**Kick-off: backpack bomb-disposal robot**

Police and army bomb squads want a small tracked robot with an arm that one operator can carry to the scene. It inspects, lifts and places objects while the team stays back. We plan 200 a year.

**Carrying**
- At most 17 kg ready to work, with packs, radio and accessories.
- At most 700 mm long and 500 mm wide, not counting arm and aerials.

**Driving**
- 8 km/h on level ground.
- Stairs with a 180 mm rise at 35 degrees.
- Rain, mud and dust.

**Handling**
- Hold 3.2 kg with the arm stretched straight ahead on level ground, without tipping.
- Reach 900 mm beyond the front of the tracks.
- Take objects up to 130 mm across and press them with 60 N.
- Turn the arm to either side without turning the vehicle.
- If power fails, neither the grip nor the raised arm may let go.
- The operator must see both the way ahead and the object in hand.

**Energy**
- Four hours at a mean of 60 W.
- The squads' packs are 28.8 V, 5 Ah, 113 x 81 x 53 mm. They must be changed without tools.

**What it must carry**
- Accessories that clamp to a MIL-STD-1913 rail.
- A hand-held gas detector, 148 x 40 x 39 mm and 230 g.
- The squads' mesh radio, 136 x 50 x 46 mm, with two aerials.

**Service**
- Unit workshops do the repairs with hand tools, so belts and drives must come out without special equipment.

We are a precision machining and assembly shop. Two fitters will build every robot, so nothing may depend on hand matching. A mould has to be simple, and has to serve a part that we use in numbers.

# The design

## What the load and the stairs demand

The tool point is 1,069 mm from the shoulder when the arm is straight. There 3.2 kg makes 3.2 × 9.81 × 1.069 = 34 N m. The arm's own estimated weight adds about 25, so the shoulder must hold 59 N m. The elbow sees about 28.

Stair nosings lie 180 / sin 35° = 314 mm apart. To rest on two of them at all times, the robot needs 628 mm of track.

Energy is 4 × 60 = 240 Wh. One pack holds 144 Wh, so there are two.

## Reaching forward without falling forward

A turret at mid-wheelbase would balance well, but the 1,095 mm arm would then reach only 795 mm past the tracks. Over the front axle it reaches 1,020 mm, and the tipping edge moves under the turret. About that edge, load and arm make 59 N m against some 24 from hull and packs. The robot needs a longer foot.

| Choice | Taken | Rejected, and why |
|---|---|---|
| Foot | 450 mm wheelbase plus flippers with 200.5 mm between axles | Fixed tracks of the same 650 mm: 800 mm over the wheels, limit 700 |
| Shoulder | Strain wave reducer, 160 to 1 | Worm like the elbow's: 59 N m on a 27 mm pitch radius is 2,200 N on the teeth, and its play shows at 1 m reach |
| Elbow | Worm, 27 to 1, motor inside the link tube | Second strain wave set: 81 mm long with motor and brake, against a 45 mm housing |
| Packs | Inside the track loops | In the hull: they would take the room of boards and drives |

With the flippers down, their tips touch the floor 196 mm ahead of the front axle. About that line I estimate 43 N m tipping against 50 holding. That is enough on level ground, but small. The controller must lower the flippers before the arm reaches out, and move a stretched, loaded arm so slowly that even its brake, closing in a power cut, doesn't tip the robot; that speed has to be worked out.

## What each joint has to spare

| Axis | Needed | Available |
|---|---|---|
| Track, each | 193 N × sin 35° / 2 × 0.0685 m = 3.8 N m | 1.4 × 3 × 0.95 = 4.0 N m; 12 peak |
| Flippers | Whole loaded weight on the tips: 224 N × 0.196 m = 44 N m, held | 42 N m rated drive; backstop brake; clutch slips at 48 |
| Turret | Friction on level ground; more on a side slope | 5 × 3 × 0.95 = 14 N m |
| Shoulder | 59 N m | 0.54 × 160 × 0.7 = 60 N m; reducer allows 64 mean |
| Elbow | 28 N m | 35 N m rated; clutch slips at 49 |
| Wrist | 3.2 kg held 100 mm off axis: 3.1 N m | 4 N m |
| Finger, each | 60 N × 0.116 m = 7 N m | 1.6 × 21 × 0.45 / 2 = 7.6 N m; 12 peak |
| Head tilt | 0.55 kg at 70 mm: 0.4 N m | 0.6 N m |

The link tube, 38 mm outside and 2 mm thick, is weakest at its ground end, across the 4 mm screw holes. There 59 N m gives about 40 MPa, and up to 120 at a hole's edge, where 6061-T6 yields at 276. Lifting swings that by 60 about its mean, below the alloy's fatigue strength of some 97.

The shoulder's 0.5 N m brake holds 0.5 × 160 = 80 N m. The elbow and grip worms have a lead angle of 4.8 degrees and low efficiency, so they resist being driven back. But shaking can defeat friction, and the wrist's spur gears would let an off-centre load roll, so the elbow, grip and wrist motors also have backstop brakes. Those of grip and wrist make their motors 10 mm longer, and the forearm's hump over the wrist motor is longer by as much.

## Two drives on one front axle

Main wheel and flipper share the front axle. The wheel's hollow hub runs in two 6805 bearings, and a 15 mm shaft through both hubs turns the flippers together. The track motors lie across the hull and drive through spur gears of 18, 50 and 54 teeth.

A blow on a flipper must not reach its gearbox, so the gear is squeezed between two dry linings that slip. The elbow has a cone clutch inside its worm wheel, and the turret a tolerance ring that slips at 21 N m.

## Grip and sight

One worm between two bronze sectors closes both fingers equally. A swing of 38 degrees opens the tips to 152 mm. The pads form a V for round objects and end in a flat for pinching.

The camera head stands on the forearm beside the elbow and looks along it. The detector and the wrist camera's mount hide the closed fingers from it; the wrist camera shows them. Further cameras sit in nose, tail, shoulder and wrist.

## Material and process at 200 a year

| Pieces | Material | Process, and what it asks |
|---|---|---|
| Hull, arm base, forearm | 6061-T6 | Milled; the hull is one tub, its walls thinned to 2 mm by a T-slot cutter |
| Flipper plates, turret, elbow housing, fingers | 7075-T6 | Milled; pocket corners to suit the cutter |
| Pinions, idlers, worms | 42CrMo4 | Hobbed or turned, teeth hardened |
| Track gears | 7075-T6 | Hobbed, hard anodised |
| Worm wheels | Phosphor bronze | Turned with a throat, then gashed |
| Wheel halves, 1,600 a year | PA6 | Moulded; draft, and one simple parting |
| Side pods, 400 a year | PA6-GF30 | Moulded; the bays open outward |
| Tracks | Natural rubber on aramid | Cured as endless loops |
| Head shell, shoulder and elbow covers, detector holder, radio cradle | PA12 | Sintered; hollow forms without a mould. For 200 cradles a year a mould would go against the brief, so I accept a higher price apiece |
| Lid, doors | 5052 and 6061 sheet | Laser cut |

Motors, reducer, bearings, seals, slip rings, cameras, computer and packs are bought.

## Wires through turning joints

Turret, wrist and head pan turn endlessly through slip rings. The arm's motor supply crosses the turret on two 5 A circuits, for 6.4 A. At the shoulder the cable winds as a flat coil on a drum. Through the elbow it lies loose in a PTFE liner and twists 90 degrees each way.

All drives and the tool at their rating draw 24.5 A, and the electronics 1.9 A. Each pack may give 13 A, so the controller must then slow the drives a little.

## Building and repairing it

Small fittings, bearings and seals go into the hull first, then the track drives with the front wheels, and the flipper drive. Boards, pods, rear wheels, flippers and belts follow. The arm is built on its turret as a unit and bolted down before the lid closes.

Rear axles slide 9 mm forward to free a main belt, and a jack screw tensions it. A cam does the same at each flipper tip. Packs slide onto blind-mate plugs behind doors with thumb screws.

## Against the brief

| Target | Verdict |
|---|---|
| 17 kg | **Missed.** Estimate: chassis 9.15, front hubs 1.0, flippers 1.6, packs 1.3, turret 1.6, lower link 1.5, forearm 2.93, head 0.55 = 19.63 kg. 2.63 kg must come out, from the arm first: each kilogram out of the hull costs 4 N m of holding moment, and only 50 - 43 = 7 are spare |
| 700 x 500 mm | Met: about 603 x 439 mm, flippers folded |
| 8 km/h | Met: 380 rpm on a 68.5 mm radius is 9.8 km/h |
| Stairs | To be tested; 650 mm of track spans two nosings. Belt friction comes on top of each track's 3.8 N m, so how long the motors may exceed their rated 4.0 has to be worked out |
| 3.2 kg stretched out | To be tested; the shoulder has 1 N m to spare on estimates, which a lighter arm must widen, and the robot stands only with flippers down |
| 900 mm reach | Met past the main tracks: 1,020 mm. Missed past the lowered flippers, which even the empty arm needs (25 N m against 24): about 870 mm. A longer arm would overload the shoulder, so we ask the squads: may we count from the main tracks? |
| 130 mm, 60 N | 130 mm met: 152 mm. 60 N to be tested: 7.56 / 0.116 = 65 N rests on a guessed worm efficiency |
| Arm turns to the side | Turning met. Stretched out and loaded, the arm would tip the robot: 59 N m against 224 × 0.174 = 39 about the track's edge. The controller must limit the reach, and that limit is still to be calculated |
| Holds without power | Met for shoulder, wrist and grip, by their brakes; still open for the elbow. Even without friction the grip's brake bears only 2 × 7 / 21 = 0.67 N m of the 1.6 it is bought for, and the wrist's 3.1 × 18 / 40 = 1.4 of 2. The elbow's would bear 28 / 27 = 1.0 N m; its order must still name a holding torque |
| Sight | Met: nose camera for the way, wrist camera for the object, on separate video lines |
| 4 h at 60 W | Met: 288 / 60 = 4.8 h with new packs |
| Packs changed without tools | Met by thumb screws and a 115 x 83 mm bay, if the packs' sockets fit our plugs: we ask the squads |
| Rail, detector, radio | Met. The detector's holder takes up the forearm's whole rail, so the lid has a second one, 150 mm long, beside the radio. The arm must pass above what is clamped there |
| Rain, mud, dust | To be tested |
| Hand-tool service | Met for belts, with a pin spanner for the cams; drives to be tried in a workshop |
| No hand matching | To be tested; spigots, dowels and jigs place the parts, but the flipper and elbow clutches must be set to their torque |

Weak spots, all still open:
- The flipper clutch slips only 4 N m above the worst holding load, so its setting matters. It must be set higher, by more than dry linings scatter; what the flipper gearbox bears has to be worked out.
- Stretched out and loaded, the turret's 14 N m turns the arm uphill on a side slope of at most 14 degrees (59 × sin 14°). The controller must draw the arm in first, by an amount to be set for each slope.
- The elbow cable twists more than is comfortable for its length and needs a flex test; if it fails, its free length must grow.

The model below still lacks the lower mass, the flipper clutch's higher setting, the elbow brake's holding torque and the speed limit of a stretched, loaded arm. These, the limits on reach to the side and on slopes, the track motors' overload time, the cable's flex test and the squads' answers on reach and pack sockets hold up its release.

design.py (build123d, millimetres) builds the pieces and their assembly, and ends with product, the parts list, where each made piece names the folder of its shop programs. Its other words: bodies: what moves as one, the first standing still; joins: how the copies of a body hold; joints: a tree, each at 0 in the pose drawn; couples: gears, screws, belts and cables; cables: drawn only; order: each copy with the way it comes from, and how far; show: about six seconds of the product at work; yearly: how many are made in a year; spec: the ratings, loads, sizes and flows of such a product; drives: what moves each axis; tools: tool points with their payload; harnesses: wires and cables with their ends, holds and runs, cut to length; tolerances: datums, sizes and fits that matter, by piece. Part 1 of 6:

FILE: design.py
"""A backpack robot for bomb disposal: two tracks, a pair of flippers, a two-link arm on a turret and a camera head."""

import math
from collections import defaultdict
from contextlib import contextmanager

from build123d import *


PX, NX, PY, NY, PZ, NZ = (1, 0, 0), (-1, 0, 0), (0, 1, 0), (0, -1, 0), (0, 0, 1), (0, 0, -1)
STANDING, HANGING = (Align.CENTER, Align.CENTER, Align.MIN), (Align.CENTER, Align.CENTER, Align.MAX)
BOTH = (-1, 1)

# Standard sizes by thread: ISO 261 pitch, ISO 273 clearance, heads of ISO 4762, 7380 and 10642
PITCH = {2: 0.4, 2.5: 0.45, 3: 0.5, 4: 0.7, 5: 0.8, 6: 1, 10: 1.5}
CLEARANCE = {2: 2.4, 2.5: 2.9, 3: 3.4, 4: 4.5, 5: 5.5, 6: 6.6}
CAP_HEAD = {2: 3.8, 2.5: 4.5, 3: 5.5, 4: 7, 5: 8.5}
SUNK_HEAD = 2.24
TAPPING_PILOT = 2.3
LEAD_IN, PRESS, NIP = 0.4, 0.02, 0.1  # NIP: how far a clamped bearing ring stands out of its seat
BEARINGS = {"686": (6, 13, 5), "608": (8, 22, 7), "6800": (10, 19, 5), "6001": (12, 28, 8), "6802": (15, 24, 5), "6902": (15, 28, 7),
            "6903": (17, 30, 7), "6805": (25, 37, 7), "708": (8, 22, 7), "7001": (12, 28, 8),
            "elbow": (40, 52, 7), "shoulder": (60, 75, 7), "roll": (25, 41, 8), "turret": (40, 65, 10)}
# N7 seats. The ball bearings are 2RS with C3 clearance; the parts list gives only their numbers
TIGHT = {name: outside - (PRESS if outside > 25 else PRESS / 2) for name, (_, outside, _) in BEARINGS.items()}

# A turned piece is (start, outside, bore): each step is (diameter, where it ends).

# Running gear. The front axle is at x = 0; pieces on an axle have z outward from the robot's middle.
WHEELBASE, AXLE_Z = 450, 75
WHEEL_R, BELT, CLEAT = 67, 3, 5
CORD_R = WHEEL_R + BELT / 2
WHEEL_GROOVES, TIP_GROOVES, MAIN_LUGS, FLIPPER_LUGS = 22, 8, 68, 36
LUG_R, GROOVE_R, RIB_W, RIB_H = 3, 3.5, 5, 5
CORD_T, CORD_COVER = 0.8, 4  # the aramid carcass, and the rubber over its outboard edge
CLEAT_FOOT, CLEAT_TOP = 7, 4
TIP_R = CORD_R * TIP_GROOVES / WHEEL_GROOVES - BELT / 2
TRACK_Y, TRACK_W, FLIPPER_TRACK = 146, 56, (180, 210)
HALF_W, ROOT_HALF_W, REBATE, RIM_T, NAVE_R, SPOKES, SPOKE_T, DRAFT = 25, 13, 3, 2.2, 28, 11, 2, 0.6
SPOKE_CURVE = ((26, 10), (46, 18), (62.2, 32.5))  # radius and angle
WHEEL_SEAT, WHEEL_PCD, WHEEL_BOLTS = 34, 45, 4
# The wheels' screws clamp metal sleeves, not the nylon; on the front hubs these stand in the flange and drive the wheels
WHEEL_SLEEVE, SLEEVE_SPIGOT, HUB_WAIST = (4.2, 6), 2, [(WHEEL_SEAT, 131), (30.5, 161)]
WHEEL_WASHER = (4.3, 8, 0.5)  # it bottoms on the sleeve and laps over the moulding
WHEEL_IN, WHEEL_OUT, FLIPPER_Y = TRACK_Y - HALF_W, TRACK_Y + HALF_W, sum(FLIPPER_TRACK) / 2
ROOT_IN, ROOT_OUT, HUB_END, SQUARE_Y = FLIPPER_Y - ROOT_HALF_W, FLIPPER_Y + ROOT_HALF_W, 203, 198
FLIPPER_L, FLIPPER_ANGLE = 200.5, 1.25 * 360 / WHEEL_GROOVES
MAIN_LOOP, FLIPPER_LOOP = (WHEEL_R, WHEELBASE, TRACK_W), (TIP_R, FLIPPER_L, FLIPPER_TRACK[1] - FLIPPER_TRACK[0])
FLIPPER_PLATE_Y, SHAFT_FLATS, SHAFT_D, SHAFT_BORE, SHAFT_END = (211, 215), 12.5, 15, 8.5, 212.8
SHAFT_SQUARE = SHAFT_FLATS - 0.06
PLATE_R, PLATE_FACE, PLATE_TIP = (38, 17), 218.5, 24  # the plate stands out to its face, but for the cam's seat round the tip
PLATE_SKIN, PLATE_RIM, PLATE_SPINE, PLATE_NAVE = 1.5, 3.5, (20, 4), 18  # the ribs on its inner face
GUIDE_Y, GUIDE_RIB_X, GUIDE_SPOTS = FLIPPER_TRACK[0] + 3, 123, [(86, -22), (86, 22), (160, 0)]
GUIDE_SETBACK = 3.5  # more room at the tip, for the wheel when it is slid in
TIP_BEARINGS, TIP_TRAVEL = (183, 202), (-7, 2)  # in to fit the track, out to tension it
# An axle's screw clamps the inner rings on a spacer; the shoulders between the outer rings are this much shorter
RING_FLOAT, TIP_SPACER = 0.2, (8.1, 11, TIP_BEARINGS[1] - TIP_BEARINGS[0] - 7)
CAM_R, CAM_THROW, CAM_T, DOWEL_D, DOWEL_L = 13, 2, 1.5, 3, 8
CAM_PIN_X = FLIPPER_L - math.sqrt((CAM_R + DOWEL_D / 2) ** 2 - CAM_THROW ** 2)
TIP_WHEEL = (181, [(2 * TIP_R, FLIPPER_Y - REBATE), (35.8, FLIPPER_Y + REBATE), (2 * TIP_R, 209)],
             [(21.95, TIP_BEARINGS[0] + 7), (19, TIP_BEARINGS[1] - RING_FLOAT), (21.95, 209)])
TIP_AXLE = (TIP_BEARINGS[0] + NIP, [(8, 209), (12, 209.5), (18, 211), (7.98, 214.8)], [])

# Hull
HULL_X, HULL_Y, HULL_Z = (-68, 522), 114, (30, 104.5)
HULL_WALL, HULL_RIM, HULL_CORNER, POCKET_R, BAY_R, NOSE = 2, 8, 6, 8.5, 16.5, 20
FLOOR_Z, DECK_Z = HULL_Z[0] + HULL_WALL, 40
PAD_X, PAD_Y = (-42, 32), 98  # thick walls round the front hubs
BAYS = [(-66, 40, 97, 51, 97), (34, 147, 112, 35.5, 97), (151, 299, 112, 32.5, 97), (303, 397, 112, 32.5, 97), (390, 498, 112, 32.5, 58),
        (476, 520, 104, 51, 97)]  # where the walls are thinned: from x, to x, half width, from z, to z
NOSE_POCKETS = [(-64, -42, 54, 100), (-49, 30, 33, 51)]
FLOOR_STEPS = [(0, 45), (3, 42), (6, 39), (10, 35), (13, FLOOR_Z)]  # behind the sloped nose and tail: inset and height
LID_X, GASKET_T, GASKET_GAP, LID_T = 50.5, 1.2, 1, 1.5
LID_GASKET_T, LID_PITCH, LID_SEAM = 1.5, 57, 0.5  # closed-cell silicone sponge, squeezed by a third
LID_Z = HULL_Z[1] + GASKET_GAP + LID_T
RIM_Y, RIM_X = HULL_Y - HULL_RIM / 2, HULL_X[1] - HULL_RIM / 2
LIP_X, LIP_T, LIP_RELIEF = 56, 3.5, (85, 1.5)  # the lip is relieved over the idlers: from y, and how deep
LID_SPOTS = [(LIP_X + k * LID_PITCH, s * RIM_Y) for k in range(9) for s in BOTH] + [(RIM_X, y) for y in range(-72, 73, 48)]
LIP_SPOTS = [(LIP_X, y) for x, y in LID_SPOTS if x == RIM_X]
LID_SPACER = (0, [(5, GASKET_GAP)], [(3.2, GASKET_GAP)])
BASE_BOLT_SPOTS, BASE_NOSE_SPOTS = [(a * 24, s * 105) for a in BOTH for s in BOTH], [(-63.5, s * 45) for s in BOTH]
DRIVE_BOARD_X, DRIVE_BOARD, BOARD_T = 235, (180, 150), 1.6
DRIVE_BOARD_HOLES = [(x, s * 69) for x in (-84, 20, 84) for s in BOTH]
HEAT_PAD, HEAT_BOSS_D, HEAT_SPOTS = (18, 18), 14, [(-15.5, -22), (-15.5, 22), (6, 0)]  # under the board's pack diodes and rail switch
COMPUTER_X, COMPUTER = 405, (100, 80, 22)
COMPUTER_HOLES = [(a * 42, s * 45) for a in BOTH for s in BOTH]
RESISTOR_X, RESISTOR, RESISTOR_HOLES = 340, (24, 60, 12), [(0, s * 25) for s in BOTH]
NOSE_CAMERA, NOSE_LAMP, TAIL_CAMERA, TAIL_SWITCH = (0, 70), (30, 70), (0, 78), (-45, 78)
CAMERA_D, CAMERA_L, LAMP_D, LAMP_L, SWITCH_D = 19, 16, 16, 9, 16

# Spur gears
MODULE, PINION_TEETH, IDLER_TEETH, GEAR_TEETH, BACKLASH = 1, 18, 50, 54, 0.12
IDLER_X = MODULE * (IDLER_TEETH + GEAR_TEETH) / 2
TRACK_MOTOR_X = IDLER_X + MODULE * (IDLER_TEETH + PINION_TEETH) / 2
GEAR_D = MODULE * (GEAR_TEETH + 2)
PINION = (0, [(MODULE * (PINION_TEETH + 2), 12)], [(8.03, 12)])
IDLER = (88, [(MODULE * (IDLER_TEETH + 2), 96)], [(TIGHT["6001"], 95), (25.5, 96)])
TRACK_GEAR = (84.5, [(28.5, 85), (33.4, 88), (GEAR_D, 96), (28.5, 99.5)], [(25.02, 99.5)])
PINION_KEYWAY, GEAR_KEYWAY = (2, 5), (4, 14.3)  # DIN 6885: width, and reach from the axis
MOTOR_PCD, MOTOR_PILOT, MOTOR_SHAFT_L = 28, 21, 17.5
FLIPPER_PCD, FLIPPER_PILOT, FLIPPER_TANG = 31, BEARINGS["6802"][1], 7
STOUT_SHAFT, STOUT_TANG = 8, 6  # of the turret's and the elbow's gear motor
PINION_BUSH, TURRET_BUSH = (6, 8, 6), (12, 14, 4)  # bore, seat, length
BUSH_OVERSIZE = 0.05

# Track drive and axles
HUB_BEARINGS, SEAL_Y, IDLER_Y = (77.5, 99.5), 107, 87
FRONT_HUB = (74, [(25, 76.2), (23.9, 77.5), (25, 106.5), (28, WHEEL_IN), *HUB_WAIST, (WHEEL_SEAT, WHEEL_OUT), (54, ROOT_IN), (WHEEL_SEAT, HUB_END)],
             [(17, 89), (16, 126), (26, SQUARE_Y - 7), (TIGHT["6902"], SQUARE_Y), (29, HUB_END)])
HUB_KEYWAY_END, HUB_KEYWAY_FLOOR = 98, 10
GEAR_PLATE_Y, ENCODER_Y, ENCODER_PITCH = (81, 86), 72, 45
GEAR_POSTS = [(-35, 0, PAD_Y), (108, -17, HULL_Y - HULL_WALL), (108, 17, HULL_Y - HULL_WALL)]
POST_SPIGOT, SPIGOT_PLAY = (7, 1.8), 0.02  # in reamed holes of the hull, they bring the hub's two seats into line
POST_WASHER_T = 1.6
ENCODER_SPOTS = [(0, s * ENCODER_PITCH / 2) for s in BOTH]
REAR_BEARINGS = (WHEEL_IN, 167)
REAR_HUB = (WHEEL_IN, [*HUB_WAIST, (WHEEL_SEAT, WHEEL_OUT), (54, 177)], [(TIGHT["6001"], 129), (25, REAR_BEARINGS[1] - RING_FLOAT), (TIGHT["6001"], 177)])
REAR_SPACER = (12.1, 15, REAR_BEARINGS[1] - REAR_BEARINGS[0] - 8)
SLIDE_X, SLIDE_W, SLIDE_Y, SLIDE_BOLTS, JACK_PIN_X, JACK_Y = (-51, 62), 26, (112, 116, 118), [(-42, 0), (36, 0)], 44.5, 115
SLIDE_TRAVEL = (-9, 3)  # forward to fit the track, aft to tension it
RETAINING_WASHER = (0, [(15, 1)], [(5.3, 1)])

# The flippers' slip clutch, from the face of its flange; its nut sets it to 48 N m. The linings run dry inside the gear's rim,
# and the teeth have a dry film of lubricant
LINING_T, GEAR_WEB, CLUTCH_PLATE_T, SPRING_H, CLUTCH_NUT_H = 1, 4, 2.5, 2.7, 6
CLUTCH_SEAT, CLUTCH_D, CLUTCH_L, TABS, TAB_W, TAB_FLOOR = 20, 43, 18, 4, 4, 8.7
CLUTCH_PLATE_AT = 2 * LINING_T + GEAR_WEB
CLUTCH_NUT_AT = CLUTCH_PLATE_AT + CLUTCH_PLATE_T + SPRING_H
CLUTCH_THREAD = (CLUTCH_PLATE_AT + CLUTCH_PLATE_T + 1, CLUTCH_L)
CLUTCH_Y, CLUTCH_PIN_AT = 63, -6.5
CLUTCH_HUB = (-10.5, [(24, -3), (CLUTCH_D, 0), (CLUTCH_SEAT, CLUTCH_L)], [(15.03, CLUTCH_L)])

# The flippers' gears; the pinion runs between two bearings of its own, and the motor only turns it. Their bracket rides on the shaft
# at one side and is pinned to the gear plate at the other, so that the tooth force stays out of the hull's floor
FLIPPER_MODULE, FLIPPER_TEETH, FLIPPER_SHIFT, FLIPPER_FACE = 1.25, (14, 53), 0.3, (54, 66)
FLIPPER_CENTRES = FLIPPER_MODULE * sum(FLIPPER_TEETH) / 2
FLIPPER_GEAR = (FLIPPER_FACE[0], [(FLIPPER_MODULE * (FLIPPER_TEETH[1] + 2 - 2 * FLIPPER_SHIFT), FLIPPER_FACE[1])],
                [(55, CLUTCH_Y - LINING_T - GEAR_WEB), (20.05, CLUTCH_Y - LINING_T), (55, FLIPPER_FACE[1])])
PINION_BEARINGS = (38.5, 67.5)
FLIPPER_PINION = (PINION_BEARINGS[0], [(15, 43.5), (17, 45.5), (14.5, FLIPPER_FACE[0] - 0.5),
                                       (FLIPPER_MODULE * (FLIPPER_TEETH[0] + 2 + 2 * FLIPPER_SHIFT), FLIPPER_FACE[1] + 0.5), (11, PINION_BEARINGS[1]), (8, 74.5)], [])
FLIPPER_MOTOR_ANGLE, BRACKET_Y, BRACKET_Z, BRACKET_R = -22, (36, 76), 35, 20.5
BRACKET_SPOTS = [(x, y) for x in (26, 52) for y in (39.75, 71.75)]
BRACKET_FOOT, BRACKET_EYE_R, BRACKET_SCREW_SINK = 7, 15, (8, 2.3)

# Side pods, about the middle of the wheelbase
POD_HALF, POD_H, POD_Y, POD_WALL, POD_GAP = 176, 59, (HULL_Y, 171), 1.5, 4
# The aft end is set back, so that the rear wheel slides all the way forward; over the notch's height it is the pack bay's own wall
POD_SETBACK, POD_NOTCH = 0.3 - SLIDE_TRAVEL[0] - POD_GAP, 60
POD_BAYS, BAY_H = [(-146.5, -31.5), (31.5, 146.5)], 83
POD_RIBS, POD_RIB_T, POD_STRAP = [a * x for a in BOTH for x in (36, 76, 142)], 0.9, 24
POD_SPOTS, RAIL_SPOTS = [(a * 76, s * 24) for a in BOTH for s in BOTH], [(-135, 9), (-50, -9), (50, 9), (135, -9)]
PACK, PACK_X, PACK_PLUG_X = (113, 81, 53), 89, 46
PACK_PLUG = (-12, [(16, 0), (21, 3), (13, 13)], [])  # sealed into the hull's wall; the pack slides onto it
RAIL, RAIL_TOP, RAIL_RECESS = (330, 32), WHEEL_R - LUG_R - 0.3, 2.4
DOOR_X, DOOR_H, DOOR_T, KNOB_D, DOOR_PEGS, PEG_D = (-150, 29, 150), 94, 1.5, 42, [(0, s * 36) for s in BOTH], 4
PACK_DOOR_SPOTS = [(PACK_X, s * 50) for s in BOTH]  # aft of the folded flipper
DOOR_KNOB = (-10, [(6, 0), (KNOB_D, 5)], [])

# Radio and whips
CRADLE_X, RADIO_Y, CRADLE_W, CRADLE_TOP, CRADLE_WALL = (126, 278), -78, 57, 167, 2.2
RADIO_X, RADIO_W, RADIO_Z, RADIO_STEP = (138, 274), 50, (140, 186), (252, 176)
CRADLE_DECK, FOAM_T = RADIO_Z[0] - 2, 3
CRADLE_SPOTS = [(x, RADIO_Y + s * 19) for x in (144, 268) for s in BOTH]
RADIO_SCREWS, RADIO_HATCH = [(165, 158), (221, 158)], (206, RADIO_Y, 84, 32)
WHIP_Y, WHIP_FOOT, WHIP_LEAN, WHIP_L, WHIP_BOW, WHIP_STUD = 92, (518, 122), 22, 215, 12, 8
MOUNT_SPOTS, WHIP_HOLE_X = [(494, -7), (494, 7)], 506
DECK_POST, DECK_POST_TOP = (340, RADIO_Y), 159
DECK_POST_SPOTS = [(DECK_POST[0] + s * 8, DECK_POST[1]) for s in BOTH]

# Turret, on the upright through the front axle
BASE_TOP, TURRET_Z, TURRET_BEARING_Z, CASE_Z = 112, (112.5, 116, 119), 100, (84, 87)
TURRET_MOTOR_ANGLE, TURRET_PCD, SLIP_RING_D, SPINDLE_BORE = 223, 31, 20, 21
CASE_SPOTS = [(28, -28), (28, 28), (-28, 28), (-8, -39)]
CASE_DOWELS = [(30.5, -19), (-19, 30.5)]
# The pinion runs in a bush of the gear case and one of the arm base, and the motor only turns it
TURRET_TEETH, TURRET_TANG_L, CASE_DECK, TURRET_BUSH_Z = (19, 57), 9, 89.2, 86.1
TURRET_PINION = (86.2, [(TURRET_BUSH[0] - 0.03, 90.2), (MODULE * (TURRET_TEETH[0] + 2), 99.6), (7, 100), (PINION_BUSH[0] - 0.03, 106)], [])
GROOVE_END, GROOVE_W, GROOVE_DEPTH, GROOVE_COVER_T = 45, 10.4, 5.5, 0.3  # the way of the slip ring's leads under the shoulder
# A tolerance ring between the hub and its steel gear slips at 21 N m when the arm is knocked
TURRET_HUB = (90, [(44.8, 91), (43, 98), (48, 100), (39.98, 101.5)], [(39, 94.5), (22, 101.5)])
TOLERANCE_RING, TURRET_GEAR = (91.1, [(45.06, 97.9)], [(42.94, 97.9)]), (90, [(MODULE * (TURRET_TEETH[1] + 2), 98)], [(45, 98)])
# Each slip ring's stator is screwed on. Its rotor has two flats, and slides into a soft sleeve that drives it and takes up the run-out.
# A sleeve is (where it starts, outside, bore, width over the flats)
TURRET_SLEEVE, CAPSULE_SLEEVE, DRIVE_SLEEVE_T = (109, SPINDLE_BORE, 15, 13), (10, 11, 7, 5.5), 4
SLIP_RING_SPOTS, LEAD_SLOT = [(-2, s * 6) for s in BOTH], (9, 40, 12)
BASE_POCKETS = [(x0, x1, s * 46, s * 96) for x0, x1 in ((-58, -27), (-22, 22), (27, 40)) for s in BOTH] + [(-58, -46, -41, 41)]
TURRET_X, TURRET_Y = (-42, 81), (-79, 65)

# Shoulder. Pieces on its axis have z from the robot's middle, toward the near side for the drive and the far side for the cable drum.
SHOULDER_Z, BARREL_R, FOOT_X = 160, 40.5, 36
HOUSING_Y, HUB_Y, CHEEK_Y = (-33.5, -6), (-5, 37), (38, 47)
SPLINE_SEAT, SPLINE_D, SPLINE_W, SPLINE_PCD, CUP_L, CUP_PCD, CUP_BOSS, GENERATOR_L = 15, 70, 7.5, 62, 21.3, 24, 4.3, 12.2  # size 20 cup set
SPLINE_BOLTS = 16
FOOT_SPOTS, FOOT_DOWELS, CHEEK_SPOTS = [(a * 29, y) for a in BOTH for y in (-13, -26)], [(-19, -22), (19, -22)], [(-26, 42.5), (26, 42.5)]
MOTOR_HOUSING = (22.5, [(69.97, 30), (55, 59)], [(52, 24), (24, 27.7), (16.5, 28.5), (TIGHT["6800"], 33.5), (47.6, 38), (50.05, 59)])
STATOR_Z, SHIELD_Z, BRAKE_PCD, BRAKE_L, MOTOR_LEAD_Z = 38, 62, 40, 12.5, 54.5
END_SHIELD = (54.5, [(18, 57), (50.02, 59), (55, SHIELD_Z)], [(TIGHT["686"], 59.5), (11, SHIELD_Z)])
ROTOR_SHAFT = (15.2, [(9 + PRESS, 27.2), (10, 33.5), (12.5, 36), (25.97, 54), (8, 54.5), (6, 70)], [])
ROTOR_KEYS = [(2.7, 3, 16.5, 26.5), (1.8, 2, 63, 69)]  # DIN 6885: floor, width, from, to
MOTOR_LEAD_ANGLES, LEAD_BUSH = (-12, -36), (5.7, 6.5, 3)
SHOULDER_BOARD_AT, SHOULDER_BOARD = (58, -43, 122), (38, 64)
SHOULDER_BOARD_HOLES = [(-14, -27), (14, 27)]
POD_TOP, POD_STEP, COVER_WALL = 190.5, 158, 2
SHOULDER_LAMP, SHOULDER_CAMERA = (-66, 171), (-48, 135)
SHOULDER_CAMERA_X = TURRET_X[0] - 5  # on a boss, so that it lifts past the motor with its pod
POD_BACK, DUCT_X, DUCT_TOP, CHEEK_COVER_R = HOUSING_Y[1] - 1, (39, 60), 138, 36
# The arm's cable crosses the shoulder as a flat coil that winds onto a drum of the hub: (radius, angle) along it
COIL_Y, COIL_END = 57.3, (16.6, 105)
COIL = [(34, 5), *[(31, angle) for angle in range(35, 216, 30)], (30, 245), (29, 275), (28, 305), (26.5, 335), (24.5, 5), (22, 35), (18.5, 70)]
CABLE_DRUM, DRUM_WALL, DRUM_TOP, DRUM_GAP = (44, [(10.9, 52.5), (14, 52.9), (64, 54.2)], [(8.5, 54.2)]), (12.5, 14.5), (60.6, 62), (120, 205)
POD_FEET, CHEEK_FEET = [(-35, -72), (33, -73)], [(-24, 59), (63, 30)]

# Lower link: x runs along it from the shoulder
LINK_ANGLE, LINK_L, LINK_Y, ELBOW_OFFSET = 24.5, 423, 16, 40
TUBE_D, TUBE_WALL, SOCKET_R, SOCKET_L, WORM_BARREL = 38, 2, 20.9, 30, 42
TUBE_END_D, SOCKET_D, FITTED_D = 37.6, 37.62, 4  # ground ends in bored sockets, and fitted screws in reamed holes
TUBE_X = (48, LINK_L - 62)
STUB = (HUB_Y[1] - 1, [(17, 45.5), (15, 52.5)], [])
CABLE_BORE = 11
ELBOW_LINER = (10, CABLE_BORE + 0.1, 63)  # pressed in, it stands out of both ends of the elbow's axle
SLEEVE_L, SLEEVE_GAP = 12, 16
TUBE_SLEEVE = (-SLEEVE_L / 2, [(TUBE_D - 2 * TUBE_WALL - 0.15, SLEEVE_L / 2)], [(27, SLEEVE_L / 2)])

# Elbow, about its own axis
ELBOW_R, ELBOW_Y, WORM_END, WHEEL_POCKET, CAP_PCD = 37, (-7, 38), 33, 62, 68
# Both worm stages are packed with NLGI 1 polyglycol gear grease. A worm is (module, pitch diameter), and a wheel
# (worm, teeth, width, outside diameter, bore)
ELBOW_WORM, ELBOW_TEETH, ELBOW_WHEEL_W, ELBOW_MOTOR_X = (2, 24), 27, 14, -38
WHEEL_SHIFT = 0.5  # in modules: it thickens the bronze teeth's roots
ELBOW_WORM_BLANK, ELBOW_PILOT = (-26, [(12, -18), (16, -13.5), (27.5, 13.5), (16, 18), (12, 26)], []), 12
MOTOR_FLANGE, FLANGE_SCREWS = (ELBOW_MOTOR_X, [(34.97, ELBOW_MOTOR_X + 6)], [(ELBOW_PILOT, ELBOW_MOTOR_X + 6)]), (ELBOW_MOTOR_X + 3, (90, 180))
# The wheel sits on two keyed cones, a slip clutch that runs in the same grease: 2 x 0.08 x 4400 N x 18 mm / sin 15 = 49 N m
CONE_D, CONE_L, CONE_ANGLE, CONE_GAP, CONE_KEY = 38, 7, 15, 1, (4, 18)
CONES_W, CONE_KEY_FLOOR, CONE_KEYWAYS = 2 * CONE_L + CONE_GAP, 7.5, 23.6
CLUTCH_CONE = (0, [(CONE_D, CONE_L)], [(CLUTCH_SEAT + 0.03, CONE_L)])
ELBOW_WHEEL = (ELBOW_WORM, ELBOW_TEETH, ELBOW_WHEEL_W, 61, 34.3)
ELBOW_CLUTCH_Y, ELBOW_PCD, ELBOW_NUT_AT = LINK_Y - CONES_W / 2, 30, CONES_W + 2 * SPRING_H
ELBOW_THREAD = (18.5, 27)
ELBOW_AXLE = (-19.5, [(19.98, -16.5), (40, -6.5), (43, -4), (28, 0), (CLUTCH_SEAT, ELBOW_THREAD[1]), (17, 34.5), (15, 41)], [(CABLE_BORE, 41)])
ELBOW_CAP = (35.5, [(WHEEL_POCKET - 0.03, ELBOW_Y[1]), (2 * ELBOW_R, 41), (52, 44)], [(TIGHT["6903"], 42.5), (27, 44)])
ELBOW_GLAND, GLAND_LIP = 42.5, (40.5, 46, 0.5)  # the O-ring lies between the bearing and a lip: bore, outside, thickness
CAP_ANGLES, COVER_ANGLES, COVER_Y, CABLE_SLOT_X = (50, 130, 310), (10, 155), 61, -52
WORM_CAP, WORM_CAP_PCD = (26, [(27.97, WORM_END), (41, WORM_END + 3)], [(24, WORM_END), (0, WORM_END + 3)]), 35
SMALL_PCD, SMALL_PILOT, SMALL_SHAFT, TANG, TANG_L = {16: 12.5, 22: 15, 26: 19}, 7, 5, 3, 12  # by the motor's diameter

# Forearm: x forward from the elbow axis, y toward the near side, z up
FOREARM_ANGLE, FOREARM_L, FOREARM_Y, FOREARM_Z, FOREARM_R = 13.5, 416, (8, 57), (2, 50), 36
FOREARM_WALL, ELBOW_WALL, END_WALL, COVER_T, HUMP_Z, SHAFT_SLOT = 2, 5, 6, 1.5, 68, 6.4
WRIST_AT, PAN_AT = (FOREARM_L, 33, 26), (14, 35, 13.5)
LOWER_PADS, UPPER_PADS = (130, 250, 370), (190, 310)
COVER_SPOTS = [(-31.5, 0), (-20, 20), (55, 22), (FOREARM_L - 3, 32), *[(x, 6) for x in LOWER_PADS], *[(x, 46) for x in UPPER_PADS]]
FOREARM_BOARD_AT, FOREARM_BOARD = (215, 14, 26), (230, 30)
FOREARM_BOARD_HOLES = [(-110, 0), (-36, 0), (36, 0), (110, 0)]
ELBOW_BOLT_ANGLES, ELBOW_DOWEL_ANGLES = (0, 180, 240, 300), (60, 120)
CAMERA_ENTRY, PAYLOAD_ENTRY = (140, 48), (345, 40)

# The roll module of wrist and pan: z out of the forearm's wall, the pinion on +x
ROLL_MODULE, ROLL_TEETH = 0.8, 40
ROLL_CENTRES = ROLL_MODULE * (ROLL_TEETH + PINION_TEETH) / 2
ROLL_X, ROLL_W, ROLL_BEARING_Z, ROLL_H, RETAINER_T, ROLL_PCD = (-24, 35), 43.6, 13.5, 21.5, 2.5, 18.5
ROLL_SPOTS = [(x, s * 16) for x in (-19, 30.5) for s in BOTH]
ROLL_DOWELS, SENSOR_OFFSET = [(-21, 0), (16, 17)], 14
ROLL_GEAR = (4.5, [(24.96, 5.5), (ROLL_MODULE * (ROLL_TEETH + 2), 11.5), (29, ROLL_BEARING_Z), (24.98, 14.5)], [(11, 14.5)])
ANGLE_MAGNET, ANGLE_SENSOR = (2.5, [(30, 5.5)], [(25, 5.5)]), (-9, [(5.95, 0), (7.5, 1)], [])
# The pinion runs on a stub of the case, with a bush right under its teeth; the motor's tang only turns it
ROLL_PINION = (0.5, [(12, 5.5), (ROLL_MODULE * (PINION_TEETH + 2), 11.5)], [(4, 11.5)])
ROLL_STUB = (5.7, [(PINION_BUSH[0] - 0.03, 11.7), (9, 12.3)], [])
WRIST_SHAFT, WRIST_PILOT, ROLL_TANG = 6, 8, (4, 4.9)
TANG_SOCKET = (ROLL_TANG[0] + 0.08, WRIST_SHAFT + 0.08)
ROLL_SPIGOT, ROLL_OUT, CAPSULE_D, CAPSULE_L = 14.6, 24.5, 12.5, 18
CAPSULE_FLANGE, CAPSULE_SPOTS = 2, [(s * 9, 0) for s in BOTH]

# Gripper, in the wrist module's frame; the fingers open along y
GRIPPER_BARREL = (ROLL_SPIGOT, [(25, ROLL_H), (30, ROLL_OUT), (42, 96)], [(10, 28), (37, 96)])
PALM_Z, PALM, PALM_SLOT, PIVOT_Z, GRIP_MOTOR_Z = (86, 96, 101, 164), 30, 18.4, 140, 104
GRIP_WORM, FINGER_TEETH, FINGER_WHEEL_W = (1.25, 15), 21, 10
GRIP_WORM_BLANK = (-24, [(8, -17), (11, -10), (17.2, 10), (11, 17), (8, 24)], [])
FINGER_WHEEL = (GRIP_WORM, FINGER_TEETH, FINGER_WHEEL_W, 30.5, 6.04)
PIVOT_Y = (GRIP_WORM[1] + GRIP_WORM[0] * (FINGER_TEETH + 2 * WHEEL_SHIFT)) / 2 + 0.1
# A wheel keeps only the teeth that its travel needs. Its back is flush with the finger's round root, and wipers and shims
# shut the palm's greased room against that drum
SECTOR_TEETH, SECTOR_ANGLE, DRUM_R, SHIM_T = 5, -6.5 * 360 / FINGER_TEETH, 11, 0.15
WIPER_Y, WIPER_T, WIPER_SQUEEZE, WIPER_LIP, WIPER_PLATE_EDGE, WIPER_SCREW, WIPER_END = 18.5, 1.5, 0.2, 10.6, 12.5, 20, 24  # the last four from the pivot
PALM_CAP_PCD, BARREL_SCREWS, BARREL_SCREW_Z = 32, (45, 135, 225, 315), 91
FINGER_L, FINGER_ROOT, FINGER_T, FINGER_OPEN, FINGER_PIN_PCD = 116, 18, 15, 38, 15
PAD_T, FINGER_DEPTH, HOOK_ANGLE, HOOK_L, PINCH_L, GROOVE_PITCH = 3, 7, 30, 30, 10, 6
JAW_APEX = (FINGER_L - PINCH_L - HOOK_L, HOOK_L * math.tan(math.radians(HOOK_ANGLE)) - PIVOT_Y)
JAW = [(42, -9), JAW_APEX, (FINGER_L - PINCH_L, -PIVOT_Y), (FINGER_L, -PIVOT_Y)]  # the pad's face: a V for round loads, and a flat to pinch with
LAMP_POD_Z, LAMP_POD_DROP, LAMP_POD_SPOTS = (101, 137), 38, [(-10.5, 109), (10.5, 109)]

# Head, about the tilt axis
TILT_Z, TILT_ANGLE, NECK_R, NECK_Y, TILT_MOTOR_Y = 40.5, 9, 15, 29, 19
HEAD_SHIFT = 8.5  # from the pan axis to the near side, so that the head passes the lower link
HEAD_X, HEAD_Y, HEAD_Z, HEAD_SLOPE, HEAD_WALL, BEZEL_T = (-107, 36), 35, (26, 96), ((-62, 96), (-107, 82)), 2.5, 4
EAR_R, EAR_TOP, EAR_SPOTS = 14, 42, [(-7, 35), (7, 35)]
EAR_BLEND = [(1 - EAR_R, 21), (1 - EAR_R, 31), (-30, 31)]  # from the hollow ear into the shell's underside
BEZEL_SPOTS = [(s * 29.5, z) for s in BOTH for z in (31.5, 90.5)]
ZOOM_AT, ZOOM, ZOOM_SPOTS, WINDOW_D = (11.5, 65), (70, 42, 42), [(-22, 65), (14, 65)], 36
HEAD_LAMP, FLOOD_AT, FLOOD = (-21, 77), (-12, 39), (24, 18)
VISOR_TIP, VISOR_ROOT, VISOR_W, THUMB_X, EYE_X, VENT_AT = (108, 129), -18, 64, -43, -68, (-75, 18, 96)
VISOR_PEGS = [(-26, s * 20) for s in BOTH]

# Accessories on the forearm
RAIL_X, RAIL_SLOT, RAIL_PITCH, FIRST_SLOT = (176, 326), 5.3, 10, 14
RAIL_SECTION = [(7.8, 0), (7.8, 3.2), (10.6, 6), (10.6, 6.6), (7.8, 9.4)]  # MIL-STD-1913
LID_RAIL = (126, 78)  # a second rail lies on the lid, beside the radio
LID_RAIL_SPOTS = [(LID_RAIL[0] + x - RAIL_X[0], LID_RAIL[1]) for x in UPPER_PADS]
HOLDER_X, DETECTOR_X, DETECTOR_Z, DETECTOR_W, STRAP_X = (168, 322), (176, 324), (68, 107), 40, (196, 272)
JAW_X, JAW_SPOTS = (200, 290), [(208, 63.3), (282, 63.3)]
PAYLOAD_X, PAYLOAD_Y, PAYLOAD_Z, PAYLOAD_SOCKET = (232, 390), (14, 84), -36, (70, -8)
PAYLOAD_DRAINS = [(279, 68), (364, 68)]
LANYARD = [(PAYLOAD_X[1], -12, PX), (402, -32, NZ), (406, -65, NZ)]
CAP_LANYARD, LOOP_TAG = [(262, -33.5, NZ), (261, -55, NZ), (258, -73, (-0.45, 0, -0.89))], (466, 46, 141)
LANYARDS, DUST_CAP = [("Lanyard bead", 50, LANYARD), ("Dust cap", 70, CAP_LANYARD)], (0, [(5, 3), (14.5, 17)], [(0, 5), (12, 17)])
CORD_GRIP = 2.5  # how far a cord's end is moulded into its bead or cap
PAYLOAD_RIBS = [(332, 62, (0, -9, -18)), (270, 44, (0, -9))]  # middle, length, heights
WRIST_CAMERA, CAMERA_FOOT_Z, CAMERA_FOOT = (500, 33, 74), HUMP_Z + 7, [(FOREARM_L - 3, 18), (FOREARM_L - 3, 48)]
CAMERA_SCREW = (490, 57)

# Gear motors: diameter, length of the gearbox, length in all, length of the shaft
MOTORS = {"Track": (52, 26, 72, MOTOR_SHAFT_L), "Flipper": (36, 50, 100, 14), "Turret": (36, 32, 50, 11), "Elbow": (26, 36, 84, 23.5),
          "Wrist": (22, 24, 58, 11.3), "Grip": (22, 22, 58, MOTOR_SHAFT_L), "Head": (16, 18, 34, 11.3), "Tilt": (16, 18, 34, MOTOR_SHAFT_L)}
# Their faces, where they are not the small standard one: circle of the screws, pilot, shaft, and its tang (width over two flats, length)
# if it has no key
MOTOR_FACES = {"Track": (MOTOR_PCD, MOTOR_PILOT, 8, None), "Flipper": (FLIPPER_PCD, FLIPPER_PILOT, 10, (FLIPPER_TANG, TANG_L)),
               "Turret": (MOTOR_PCD, MOTOR_PILOT, STOUT_SHAFT, (STOUT_TANG, TURRET_TANG_L)), "Elbow": (SMALL_PCD[26], ELBOW_PILOT, STOUT_SHAFT, (STOUT_TANG, TANG_L)),
               "Wrist": (SMALL_PCD[22], WRIST_PILOT, WRIST_SHAFT, ROLL_TANG), "Head": (SMALL_PCD[16], SMALL_PILOT, SMALL_SHAFT, ROLL_TANG)}
RADIO_PORTS = [(145, -70, 190), (235, -70, 190), (171, -95, 213), (265, -95, 201)]

# The boards' sockets: family, place (x, y, turn) on the board, amps at rated load, and nets from pin 1
AMPS = {"track": 7, "flipper": 2.4, "turret": 0.8, "shoulder": 2.2, "brake": 0.3, "elbow": 1.8, "wrist": 0.4, "grip": 0.6, "head": 0.1, "tool": 0.9, "+12V_ARM": 1.3}
TOOL_AMPS, PACK_AMPS = 2, 13  # at the tool outlet, and the most that the controller draws from one pack
FOREARM_AMPS = AMPS["elbow"] + AMPS["wrist"] + AMPS["grip"] + 2 * AMPS["head"] + AMPS["tool"]
ARM_AMPS = FOREARM_AMPS + AMPS["shoulder"] + AMPS["brake"]
GEAR_MOTOR_PINS, HALL_PINS = "{0}_M1 {0}_M2 +3V3 GND {0}_A {0}_B", "+3V3 GND {0}_H1 {0}_H2 {0}_H3 BRAKE_VM {0}_BRAKE"
PHASE_PINS, ANGLE_PINS, BUS_PINS = "{0}_M1 {0}_M2 {0}_M3", "+3V3 GND {0}_ANGLE", "+12V_ARM GND CANH CANL {0}_VIDEO {0}_RETURN"
SOCKETS = {
    "Drive": {"J1": ("XT60", (3, -54, 180), PACK_AMPS, "GND LEFT_PACK"), "J2": ("XT60", (3, 54, 180), PACK_AMPS, "GND RIGHT_PACK"),
              "J3": ("Mega-Fit", (-66, -24, 90), AMPS["track"], PHASE_PINS.format("LEFT")),
              "J4": ("Mega-Fit", (-66, 24, 90), AMPS["track"], PHASE_PINS.format("RIGHT")),
              "J5": ("PH", (-66, -48, 90), AMPS["brake"], HALL_PINS.format("LEFT")), "J6": ("PH", (-66, 48, 90), AMPS["brake"], HALL_PINS.format("RIGHT")),
              "J7": ("XH", (-82, -38, 90), AMPS["flipper"], GEAR_MOTOR_PINS.format("FLIPPER")),
              "J8": ("XH", (-82, -16, 90), AMPS["turret"], GEAR_MOTOR_PINS.format("TURRET") + " BRAKE_VM TURRET_BRAKE"),
              "J9": ("PH", (-82, -56, 90), 0.1, ANGLE_PINS.format("FLIPPER")),
              "J10": ("Micro-Fit", (-83, 8, 90), ARM_AMPS, 2 * "ARM_VM GND " + BUS_PINS.format("ARM")),
              "J11": ("PH", (-82, 38, 90), 0.2, "+12V NOSE_VIDEO GND +12V NOSE_LAMP"), "J12": ("PH", (80, 52, 90), 0.1, "+12V TAIL_VIDEO GND"),
              "J13": ("PH", (80, 20, 90), 0.7, "+12V GND CANH CANL ARM_VIDEO ARM_RETURN NOSE_VIDEO GND TAIL_VIDEO GND"),
              "J14": ("PH", (80, -34, 90), 0.7, "+12V GND"), "J15": ("XH", (80, -54, 90), 1.9, "FUSED_VBAT VSW"),
              "J16": ("XT30", (80, -8, 90), 6.7, "DUMP DUMP_VM"), "J17": ("PH", (-82, 25, 90), 0.1, ANGLE_PINS.format("TURRET"))},
    "Shoulder": {"J1": ("Micro-Fit", (13, 12.5, 90), ARM_AMPS, 2 * "VM GND " + BUS_PINS.format("ARM")),
                 "J2": ("Micro-Fit", (13, -6.5, 90), FOREARM_AMPS, "VM GND " + BUS_PINS.format("FOREARM")),
                 "J3": ("XH", (-11.5, -9, 0), AMPS["shoulder"], PHASE_PINS.format("SHOULDER")),
                 "J4": ("PH", (0, -27.5, 0), AMPS["brake"], HALL_PINS.format("SHOULDER")), "J5": ("PH", (4.6, 28, 0), 0.1, ANGLE_PINS.format("SHOULDER")),
                 "J6": ("PH", (14, -23.5, 90), 0.2, "+12V_ARM SHOULDER_VIDEO GND +12V_ARM SHOULDER_LAMP")},
    "Forearm": {"J1": ("Micro-Fit", (-101, 0, 90), FOREARM_AMPS, "VM GND " + BUS_PINS.format("FOREARM")),
                "J2": ("XH", (-90, 0, 90), AMPS["elbow"], "ELBOW_M1 ELBOW_M2 " + ANGLE_PINS.format("ELBOW")),
                "J3": ("PH", (-76, 11, 0), AMPS["head"], GEAR_MOTOR_PINS.format("PAN")),
                "J4": ("PH", (-50, 11, 0), 0.4, "TILT_M1 TILT_M2 " + ANGLE_PINS.format("TILT") + " +12V_ARM GND HEAD_VIDEO GND ZOOM +12V_ARM HEAD_LAMP"),
                "J5": ("XH", (-42, -10, 0), 0.1, "+12V_ARM WRIST_VIDEO GND"), "J6": ("PH", (96, -10, 0), AMPS["wrist"], GEAR_MOTOR_PINS.format("WRIST")),
                "J7": ("PH", (74, 11, 0), AMPS["grip"], GEAR_MOTOR_PINS.format("GRIP") + " +12V_ARM GRIP_LAMP"),
                "J8": ("PH", (98, 11, 0), TOOL_AMPS, "ARMED GND RELAY1 RELAY2"),
                "J9": ("PH", (-55, -10, 0), 0.1, ANGLE_PINS.format("PAN")), "J10": ("PH", (80, -10, 0), 0.1, ANGLE_PINS.format("WRIST"))},
}
PLUG_HEIGHT = {"XT30": 22, "XT60": 31, "Mega-Fit": 30, "Micro-Fit": 19, "XH": 11.5, "PH": 10}
WIRE_SIZES = [(0.7, "AWG28"), (1.4, "AWG24"), (2.5, "AWG22"), (4, "AWG20"), (12, "AWG16"), (20, "AWG12")]  # by amps
# Nets that share a cable with the next pin's net: its kind and diameter
PAIRED = {"VIDEO": ("75 ohm micro coax", 1.2), **dict.fromkeys(("CANH", "TX+", "RX+"), ("2x0.08 twisted pair, flex robot cable", 1.5))}
SIGNAL_COLOURS = ("white", "yellow", "green", "blue", "violet", "grey")
TIE_SPOTS = {"Flipper motor": (122, -42), "Flipper angle": (122, -62), "Turret motor": (122, -20), "Nose": (122, 34), "Tail camera": (405, 72), "Switch": (405, -72)}
TIE_MOUNT, FOREARM_TIES, LID_TIES = (12.5, 3.2), {"Arm bus": (54, -13), "Elbow": (52, 0.5)}, {"fore": 320, "aft": 455}


def polar(radius, angle, centre=(0, 0)):
    return centre[0] + radius * math.cos(math.radians(angle)), centre[1] + radius * math.sin(math.radians(angle))


def ring_of(pcd, count, start=0, centre=(0, 0)):
    return [polar(pcd / 2, start + k * 360 / count, centre) for k in range(count)]


def level(z):
    return Plane.XY.offset(z)


def flank(y):
    """Sketch plane in (x, z); it extrudes toward -y."""
    return Plane.XZ.offset(-y)


def station(x):
    """Sketch plane in (y, z); it extrudes toward +x."""
    return Plane.YZ.offset(x)


def mouths(out, at, spots):
    """Hole mouths on the face that looks along out; spots are the other two coordinates."""
    axis = [abs(v) for v in out].index(1)
    return [Location(Plane((*spot[:axis], at, *spot[axis:]), x_dir=PY if axis == 0 else PX, z_dir=out)) for spot in spots]


def radial(radius, z, angles):
    return [Location(Plane((*polar(radius, a), z), x_dir=PZ, z_dir=(*polar(1, a), 0))) for a in angles]


def sunk(places, depth):
    return [place * Pos(0, 0, -depth) for place in places]


def drill(places, d, depth, start=0):
    with Locations(*sunk(places, start)):
        Cylinder(d / 2, depth, align=HANGING, mode=Mode.SUBTRACT)


def post(places, d, height):
    with Locations(*places):
        Cylinder(d / 2, height, align=HANGING)


def tap(places, d, depth, start=0):
    """Blind thread, drilled two pitches deeper."""
    drill(places, d, depth, start)
    drill(places, d - PITCH[d], depth + 2 * PITCH[d], start)


def funnel(places, d, width, start=0):
    with Locations(*sunk(places, start)):
        Cone(d / 2, d / 2 + width, width, align=HANGING, mode=Mode.SUBTRACT)


def seat(places, d, depth, start=0):
    """A fitted bore with its lead-in."""
    drill(places, d, depth, start)
    funnel(places, d, LEAD_IN, start)


def countersink(places, d, depth):
    drill(places, CLEARANCE[d], depth)
    funnel(places, CLEARANCE[d], (SUNK_HEAD * d - CLEARANCE[d]) / 2)


def outline(*corners):
    """A closed outline; a corner is (x, y) or (x, y, radius)."""
    points = [corner[:2] for corner in corners]
    if sum(a[0] * b[1] - a[1] * b[0] for a, b in zip(points, points[1:] + points[:1])) < 0:
        points.reverse()
    with BuildSketch() as shape:
        Polygon(*points, align=None)
        for corner in corners:
            if len(corner) > 2:
                fillet(shape.vertices().sort_by_distance((*corner[:2], 0))[0], corner[2])
    return shape.sketch


def panel(x0, x1, y0, y1, radius):
    return outline((x0, y0, radius), (x1, y0, radius), (x1, y1, radius), (x0, y1, radius))


def wrapped(*discs):
    """The outline of a band round discs (x, y, radius), given anticlockwise."""
    pairs = list(zip(discs, discs[1:] + discs[:1]))
    normals = [math.degrees(math.atan2(b[1] - a[1], b[0] - a[0]) - math.acos((a[2] - b[2]) / math.dist(a[:2], b[:2]))) for a, b in pairs]
    with BuildSketch() as shape:
        with BuildLine():
            for k, (a, b) in enumerate(pairs):
                CenterArc(a[:2], a[2], normals[k - 1], (normals[k] - normals[k - 1]) % 360)
                Line(polar(a[2], normals[k], a), polar(b[2], normals[k], b))
        make_face()
    return shape.sketch


def half_section(steps):
    """The corners (radius, z) of a turned piece, with a lead-in on every convex edge that has room for it."""
    start, outside, bore = steps
    sides = []
    for side in (outside, bore or [(0, outside[-1][1])]):
        ends = [start] + [z for _, z in side]
        sides.append([(d / 2, z) for k, (d, _) in enumerate(side) for z in ends[k:k + 2]])
    corners, points = sides[0] + sides[1][::-1], []
    for a, b, c in zip(corners[-1:] + corners, corners, corners[1:] + corners[:1]):
        convex = (b[0] - a[0]) * (c[1] - b[1]) > (b[1] - a[1]) * (c[0] - b[0])
        if convex and b[0] and min(math.dist(a, b), math.dist(b, c)) > 2 * LEAD_IN:
            points += [tuple(q + (p - q) * LEAD_IN / math.dist(end, b) for p, q in zip(end, b)) for end in (a, c)]
        else:
            points.append(b)
    return points


def section_of(*corners):
    return Plane.XZ * outline(*corners)


def turned(steps):
    return section_of(*half_section(steps))


def teeth(module, count, helix=0, shift=0, tip=None):
    """Involute teeth of 20 degrees, with a tooth on +x; shift is in modules."""
    pitch = module * count / 2 / math.cos(math.radians(helix))
    base, tip, root = pitch * math.cos(math.radians(20)), tip or pitch + (1 + shift) * module, pitch + (shift - 1.25) * module
    thicker = 2 * shift * module * math.tan(math.radians(20)) - BACKLASH
    unrolled = lambda r: math.degrees(math.tan(math.acos(base / r)) - math.acos(base / r))
    half = lambda r: 90 / count + math.degrees(thicker / 2 / pitch) + unrolled(pitch) - unrolled(max(r, base))
    with BuildSketch() as shape:
        with BuildLine():
            for k in range(count):
                up, down = ([polar(r, k * 360 / count + way * half(r)) for r in (root, root + (tip - root) / 1.8, tip)] for way in BOTH)
                ThreePointArc(*up)
                Line(up[-1], down[-1])
                ThreePointArc(*down[::-1])
                Line(down[0], polar(root, (k + 1) * 360 / count - half(root)))
        make_face()
    return shape.sketch


def hull_opening(inset=0):
    """The room inside the rim; the walls are thick beside the front hubs."""
    front, rear, wide, r = HULL_X[0] + HULL_RIM + inset, HULL_X[1] - HULL_RIM - inset, HULL_Y - HULL_RIM, POCKET_R
    half = [(front, PAD_Y, r), (PAD_X[1], PAD_Y), (PAD_X[1] + 8, wide, r), (rear, wide, r)]
    return outline(*half, *[(c[0], -c[1], *c[2:]) for c in half[::-1]])


def deck(x0, x1, front=HULL_CORNER, rear=HULL_CORNER):
    return outline((x0, -HULL_Y, front), (x1, -HULL_Y, rear), (x1, HULL_Y, rear), (x0, HULL_Y, front))


def axle(side, x=0):
    return Pos(x, 0, AXLE_Z) * Rot(-90 * side, 0, 0)


def within(frame, places):
    return [frame * place for place in places]

def make_hull():
    bottom, top = HULL_Z
    with BuildPart() as hull:
        extrude(level(bottom) * deck(*HULL_X), top - bottom)
        for x, way in zip(HULL_X, (1, -1)):
            extrude(flank(0) * outline((x, bottom), (x + way * NOSE, bottom), (x, bottom + NOSE)), HULL_Y, both=True, mode=Mode.SUBTRACT)
        for inset, z in FLOOR_STEPS:
            extrude(level(z) * hull_opening(inset), top - z, mode=Mode.SUBTRACT)
        for x0, x1, y, z0, z1 in BAYS:
            extrude(level(z0) * panel(x0, x1, -y, y, BAY_R), z1 - z0, mode=Mode.SUBTRACT)
        bosses = mouths(PZ, DECK_Z, [(DRIVE_BOARD_X + x, y) for x, y in DRIVE_BOARD_HOLES] + [(COMPUTER_X + x, y) for x, y in COMPUTER_HOLES])
        post(bosses, 7, DECK_Z - FLOOR_Z)
        tap(bosses, 3, 5)
        post(mouths(PZ, DECK_Z - GASKET_GAP, [(DRIVE_BOARD_X + x, y) for x, y in HEAT_SPOTS]), HEAT_BOSS_D, DECK_Z - GASKET_GAP - FLOOR_Z)
        for row in (BRACKET_SPOTS[::2], BRACKET_SPOTS[1::2]):
            extrude(level(FLOOR_Z) * wrapped(*[(*spot, 7) for spot in row]), BRACKET_Z - FLOOR_Z)
        drill(mouths(NZ, bottom, BRACKET_SPOTS), CLEARANCE[4], BRACKET_Z - bottom)
        drill(mouths(NZ, bottom, BRACKET_SPOTS), *BRACKET_SCREW_SINK)
        countersink(mouths(NZ, bottom, [(RESISTOR_X, y) for _, y in RESISTOR_HOLES]), 3, HULL_WALL)
        tap(mouths(PZ, top, LID_SPOTS + BASE_NOSE_SPOTS), 3, 5.3)
        tap(mouths(PZ, top, BASE_BOLT_SPOTS), 6, 11)
        for side in BOTH:
            hub = within(axle(side), mouths(PZ, HULL_Y, [(0, 0)]))
            for pocket in NOSE_POCKETS:
                extrude(flank(side * HULL_Y) * panel(*pocket, 5.5), side * (HULL_Y - PAD_Y - 2.5), mode=Mode.SUBTRACT)
            seat(hub, 40, HULL_Y - SEAL_Y)
            seat(hub, TIGHT["6805"], SEAL_Y - HUB_BEARINGS[1], HULL_Y - SEAL_Y)
            drill(hub, 34, HULL_Y - PAD_Y)
            for x, v, y in GEAR_POSTS:
                drill(within(axle(side), mouths(PZ, HULL_Y, [(x, v)])), POST_SPIGOT[0], HULL_Y - y)
            drill(within(axle(side, WHEELBASE / 2), mouths(PZ, HULL_Y, POD_SPOTS)), 4, HULL_RIM)
            drill(within(axle(side, WHEELBASE / 2), mouths(PZ, HULL_Y, [(PACK_PLUG_X, 0)])), 16, HULL_WALL)
            way = panel(WHEELBASE + SLIDE_X[0] + SLIDE_TRAVEL[0], HULL_X[1] + 6, AXLE_Z - SLIDE_W / 2 - 0.05, AXLE_Z + SLIDE_W / 2 + 0.05, 5.5)
            extrude(flank(side * HULL_Y) * way, side * (HULL_Y - SLIDE_Y[0]), mode=Mode.SUBTRACT)
            drill(within(axle(side, WHEELBASE), mouths(PZ, HULL_Y, SLIDE_BOLTS)), 5, HULL_RIM)
            drill(within(axle(side, WHEELBASE), mouths(PZ, HULL_Y, [(JACK_PIN_X, 0)])), 5 - PRESS, HULL_RIM)
        for out, x, spot, d in ((NX, HULL_X[0], NOSE_CAMERA, CAMERA_D), (NX, HULL_X[0], NOSE_LAMP, LAMP_D),
                                (PX, HULL_X[1], TAIL_CAMERA, CAMERA_D), (PX, HULL_X[1], TAIL_SWITCH, SWITCH_D)):
            drill(mouths(out, x, [spot]), d, HULL_RIM)
    return hull.part


def make_lid():
    with BuildPart() as lid:
        with BuildSketch():
            add(deck(LID_X, HULL_X[1], front=1))
            with Locations(*LID_SPOTS, *LIP_SPOTS, *CRADLE_SPOTS, *DECK_POST_SPOTS, *LID_RAIL_SPOTS, *[(x, y + s * WHIP_Y) for x, y in MOUNT_SPOTS for s in BOTH]):
                Circle(CLEARANCE[3] / 2, mode=Mode.SUBTRACT)
            with Locations(*[(WHIP_HOLE_X, s * WHIP_Y) for s in BOTH]):
                Circle(7, mode=Mode.SUBTRACT)
            with Locations(RADIO_HATCH[:2]):
                RectangleRounded(*RADIO_HATCH[2:], 6, mode=Mode.SUBTRACT)
        extrude(amount=LID_T)
    return lid.part


def make_lid_gasket():
    with BuildPart() as gasket:
        with BuildSketch():
            add(deck(LID_X - LID_SEAM, HULL_X[1], front=1))
            with Locations(((LID_X + HULL_X[1]) / 2, 0)):
                RectangleRounded(HULL_X[1] - LID_X - 21, 2 * (HULL_Y - HULL_RIM), POCKET_R, mode=Mode.SUBTRACT)
            with Locations(*LID_SPOTS, *LIP_SPOTS):
                Circle(LID_SPACER[1][0][0] / 2, mode=Mode.SUBTRACT)
        extrude(amount=LID_GASKET_T)
    return gasket.part
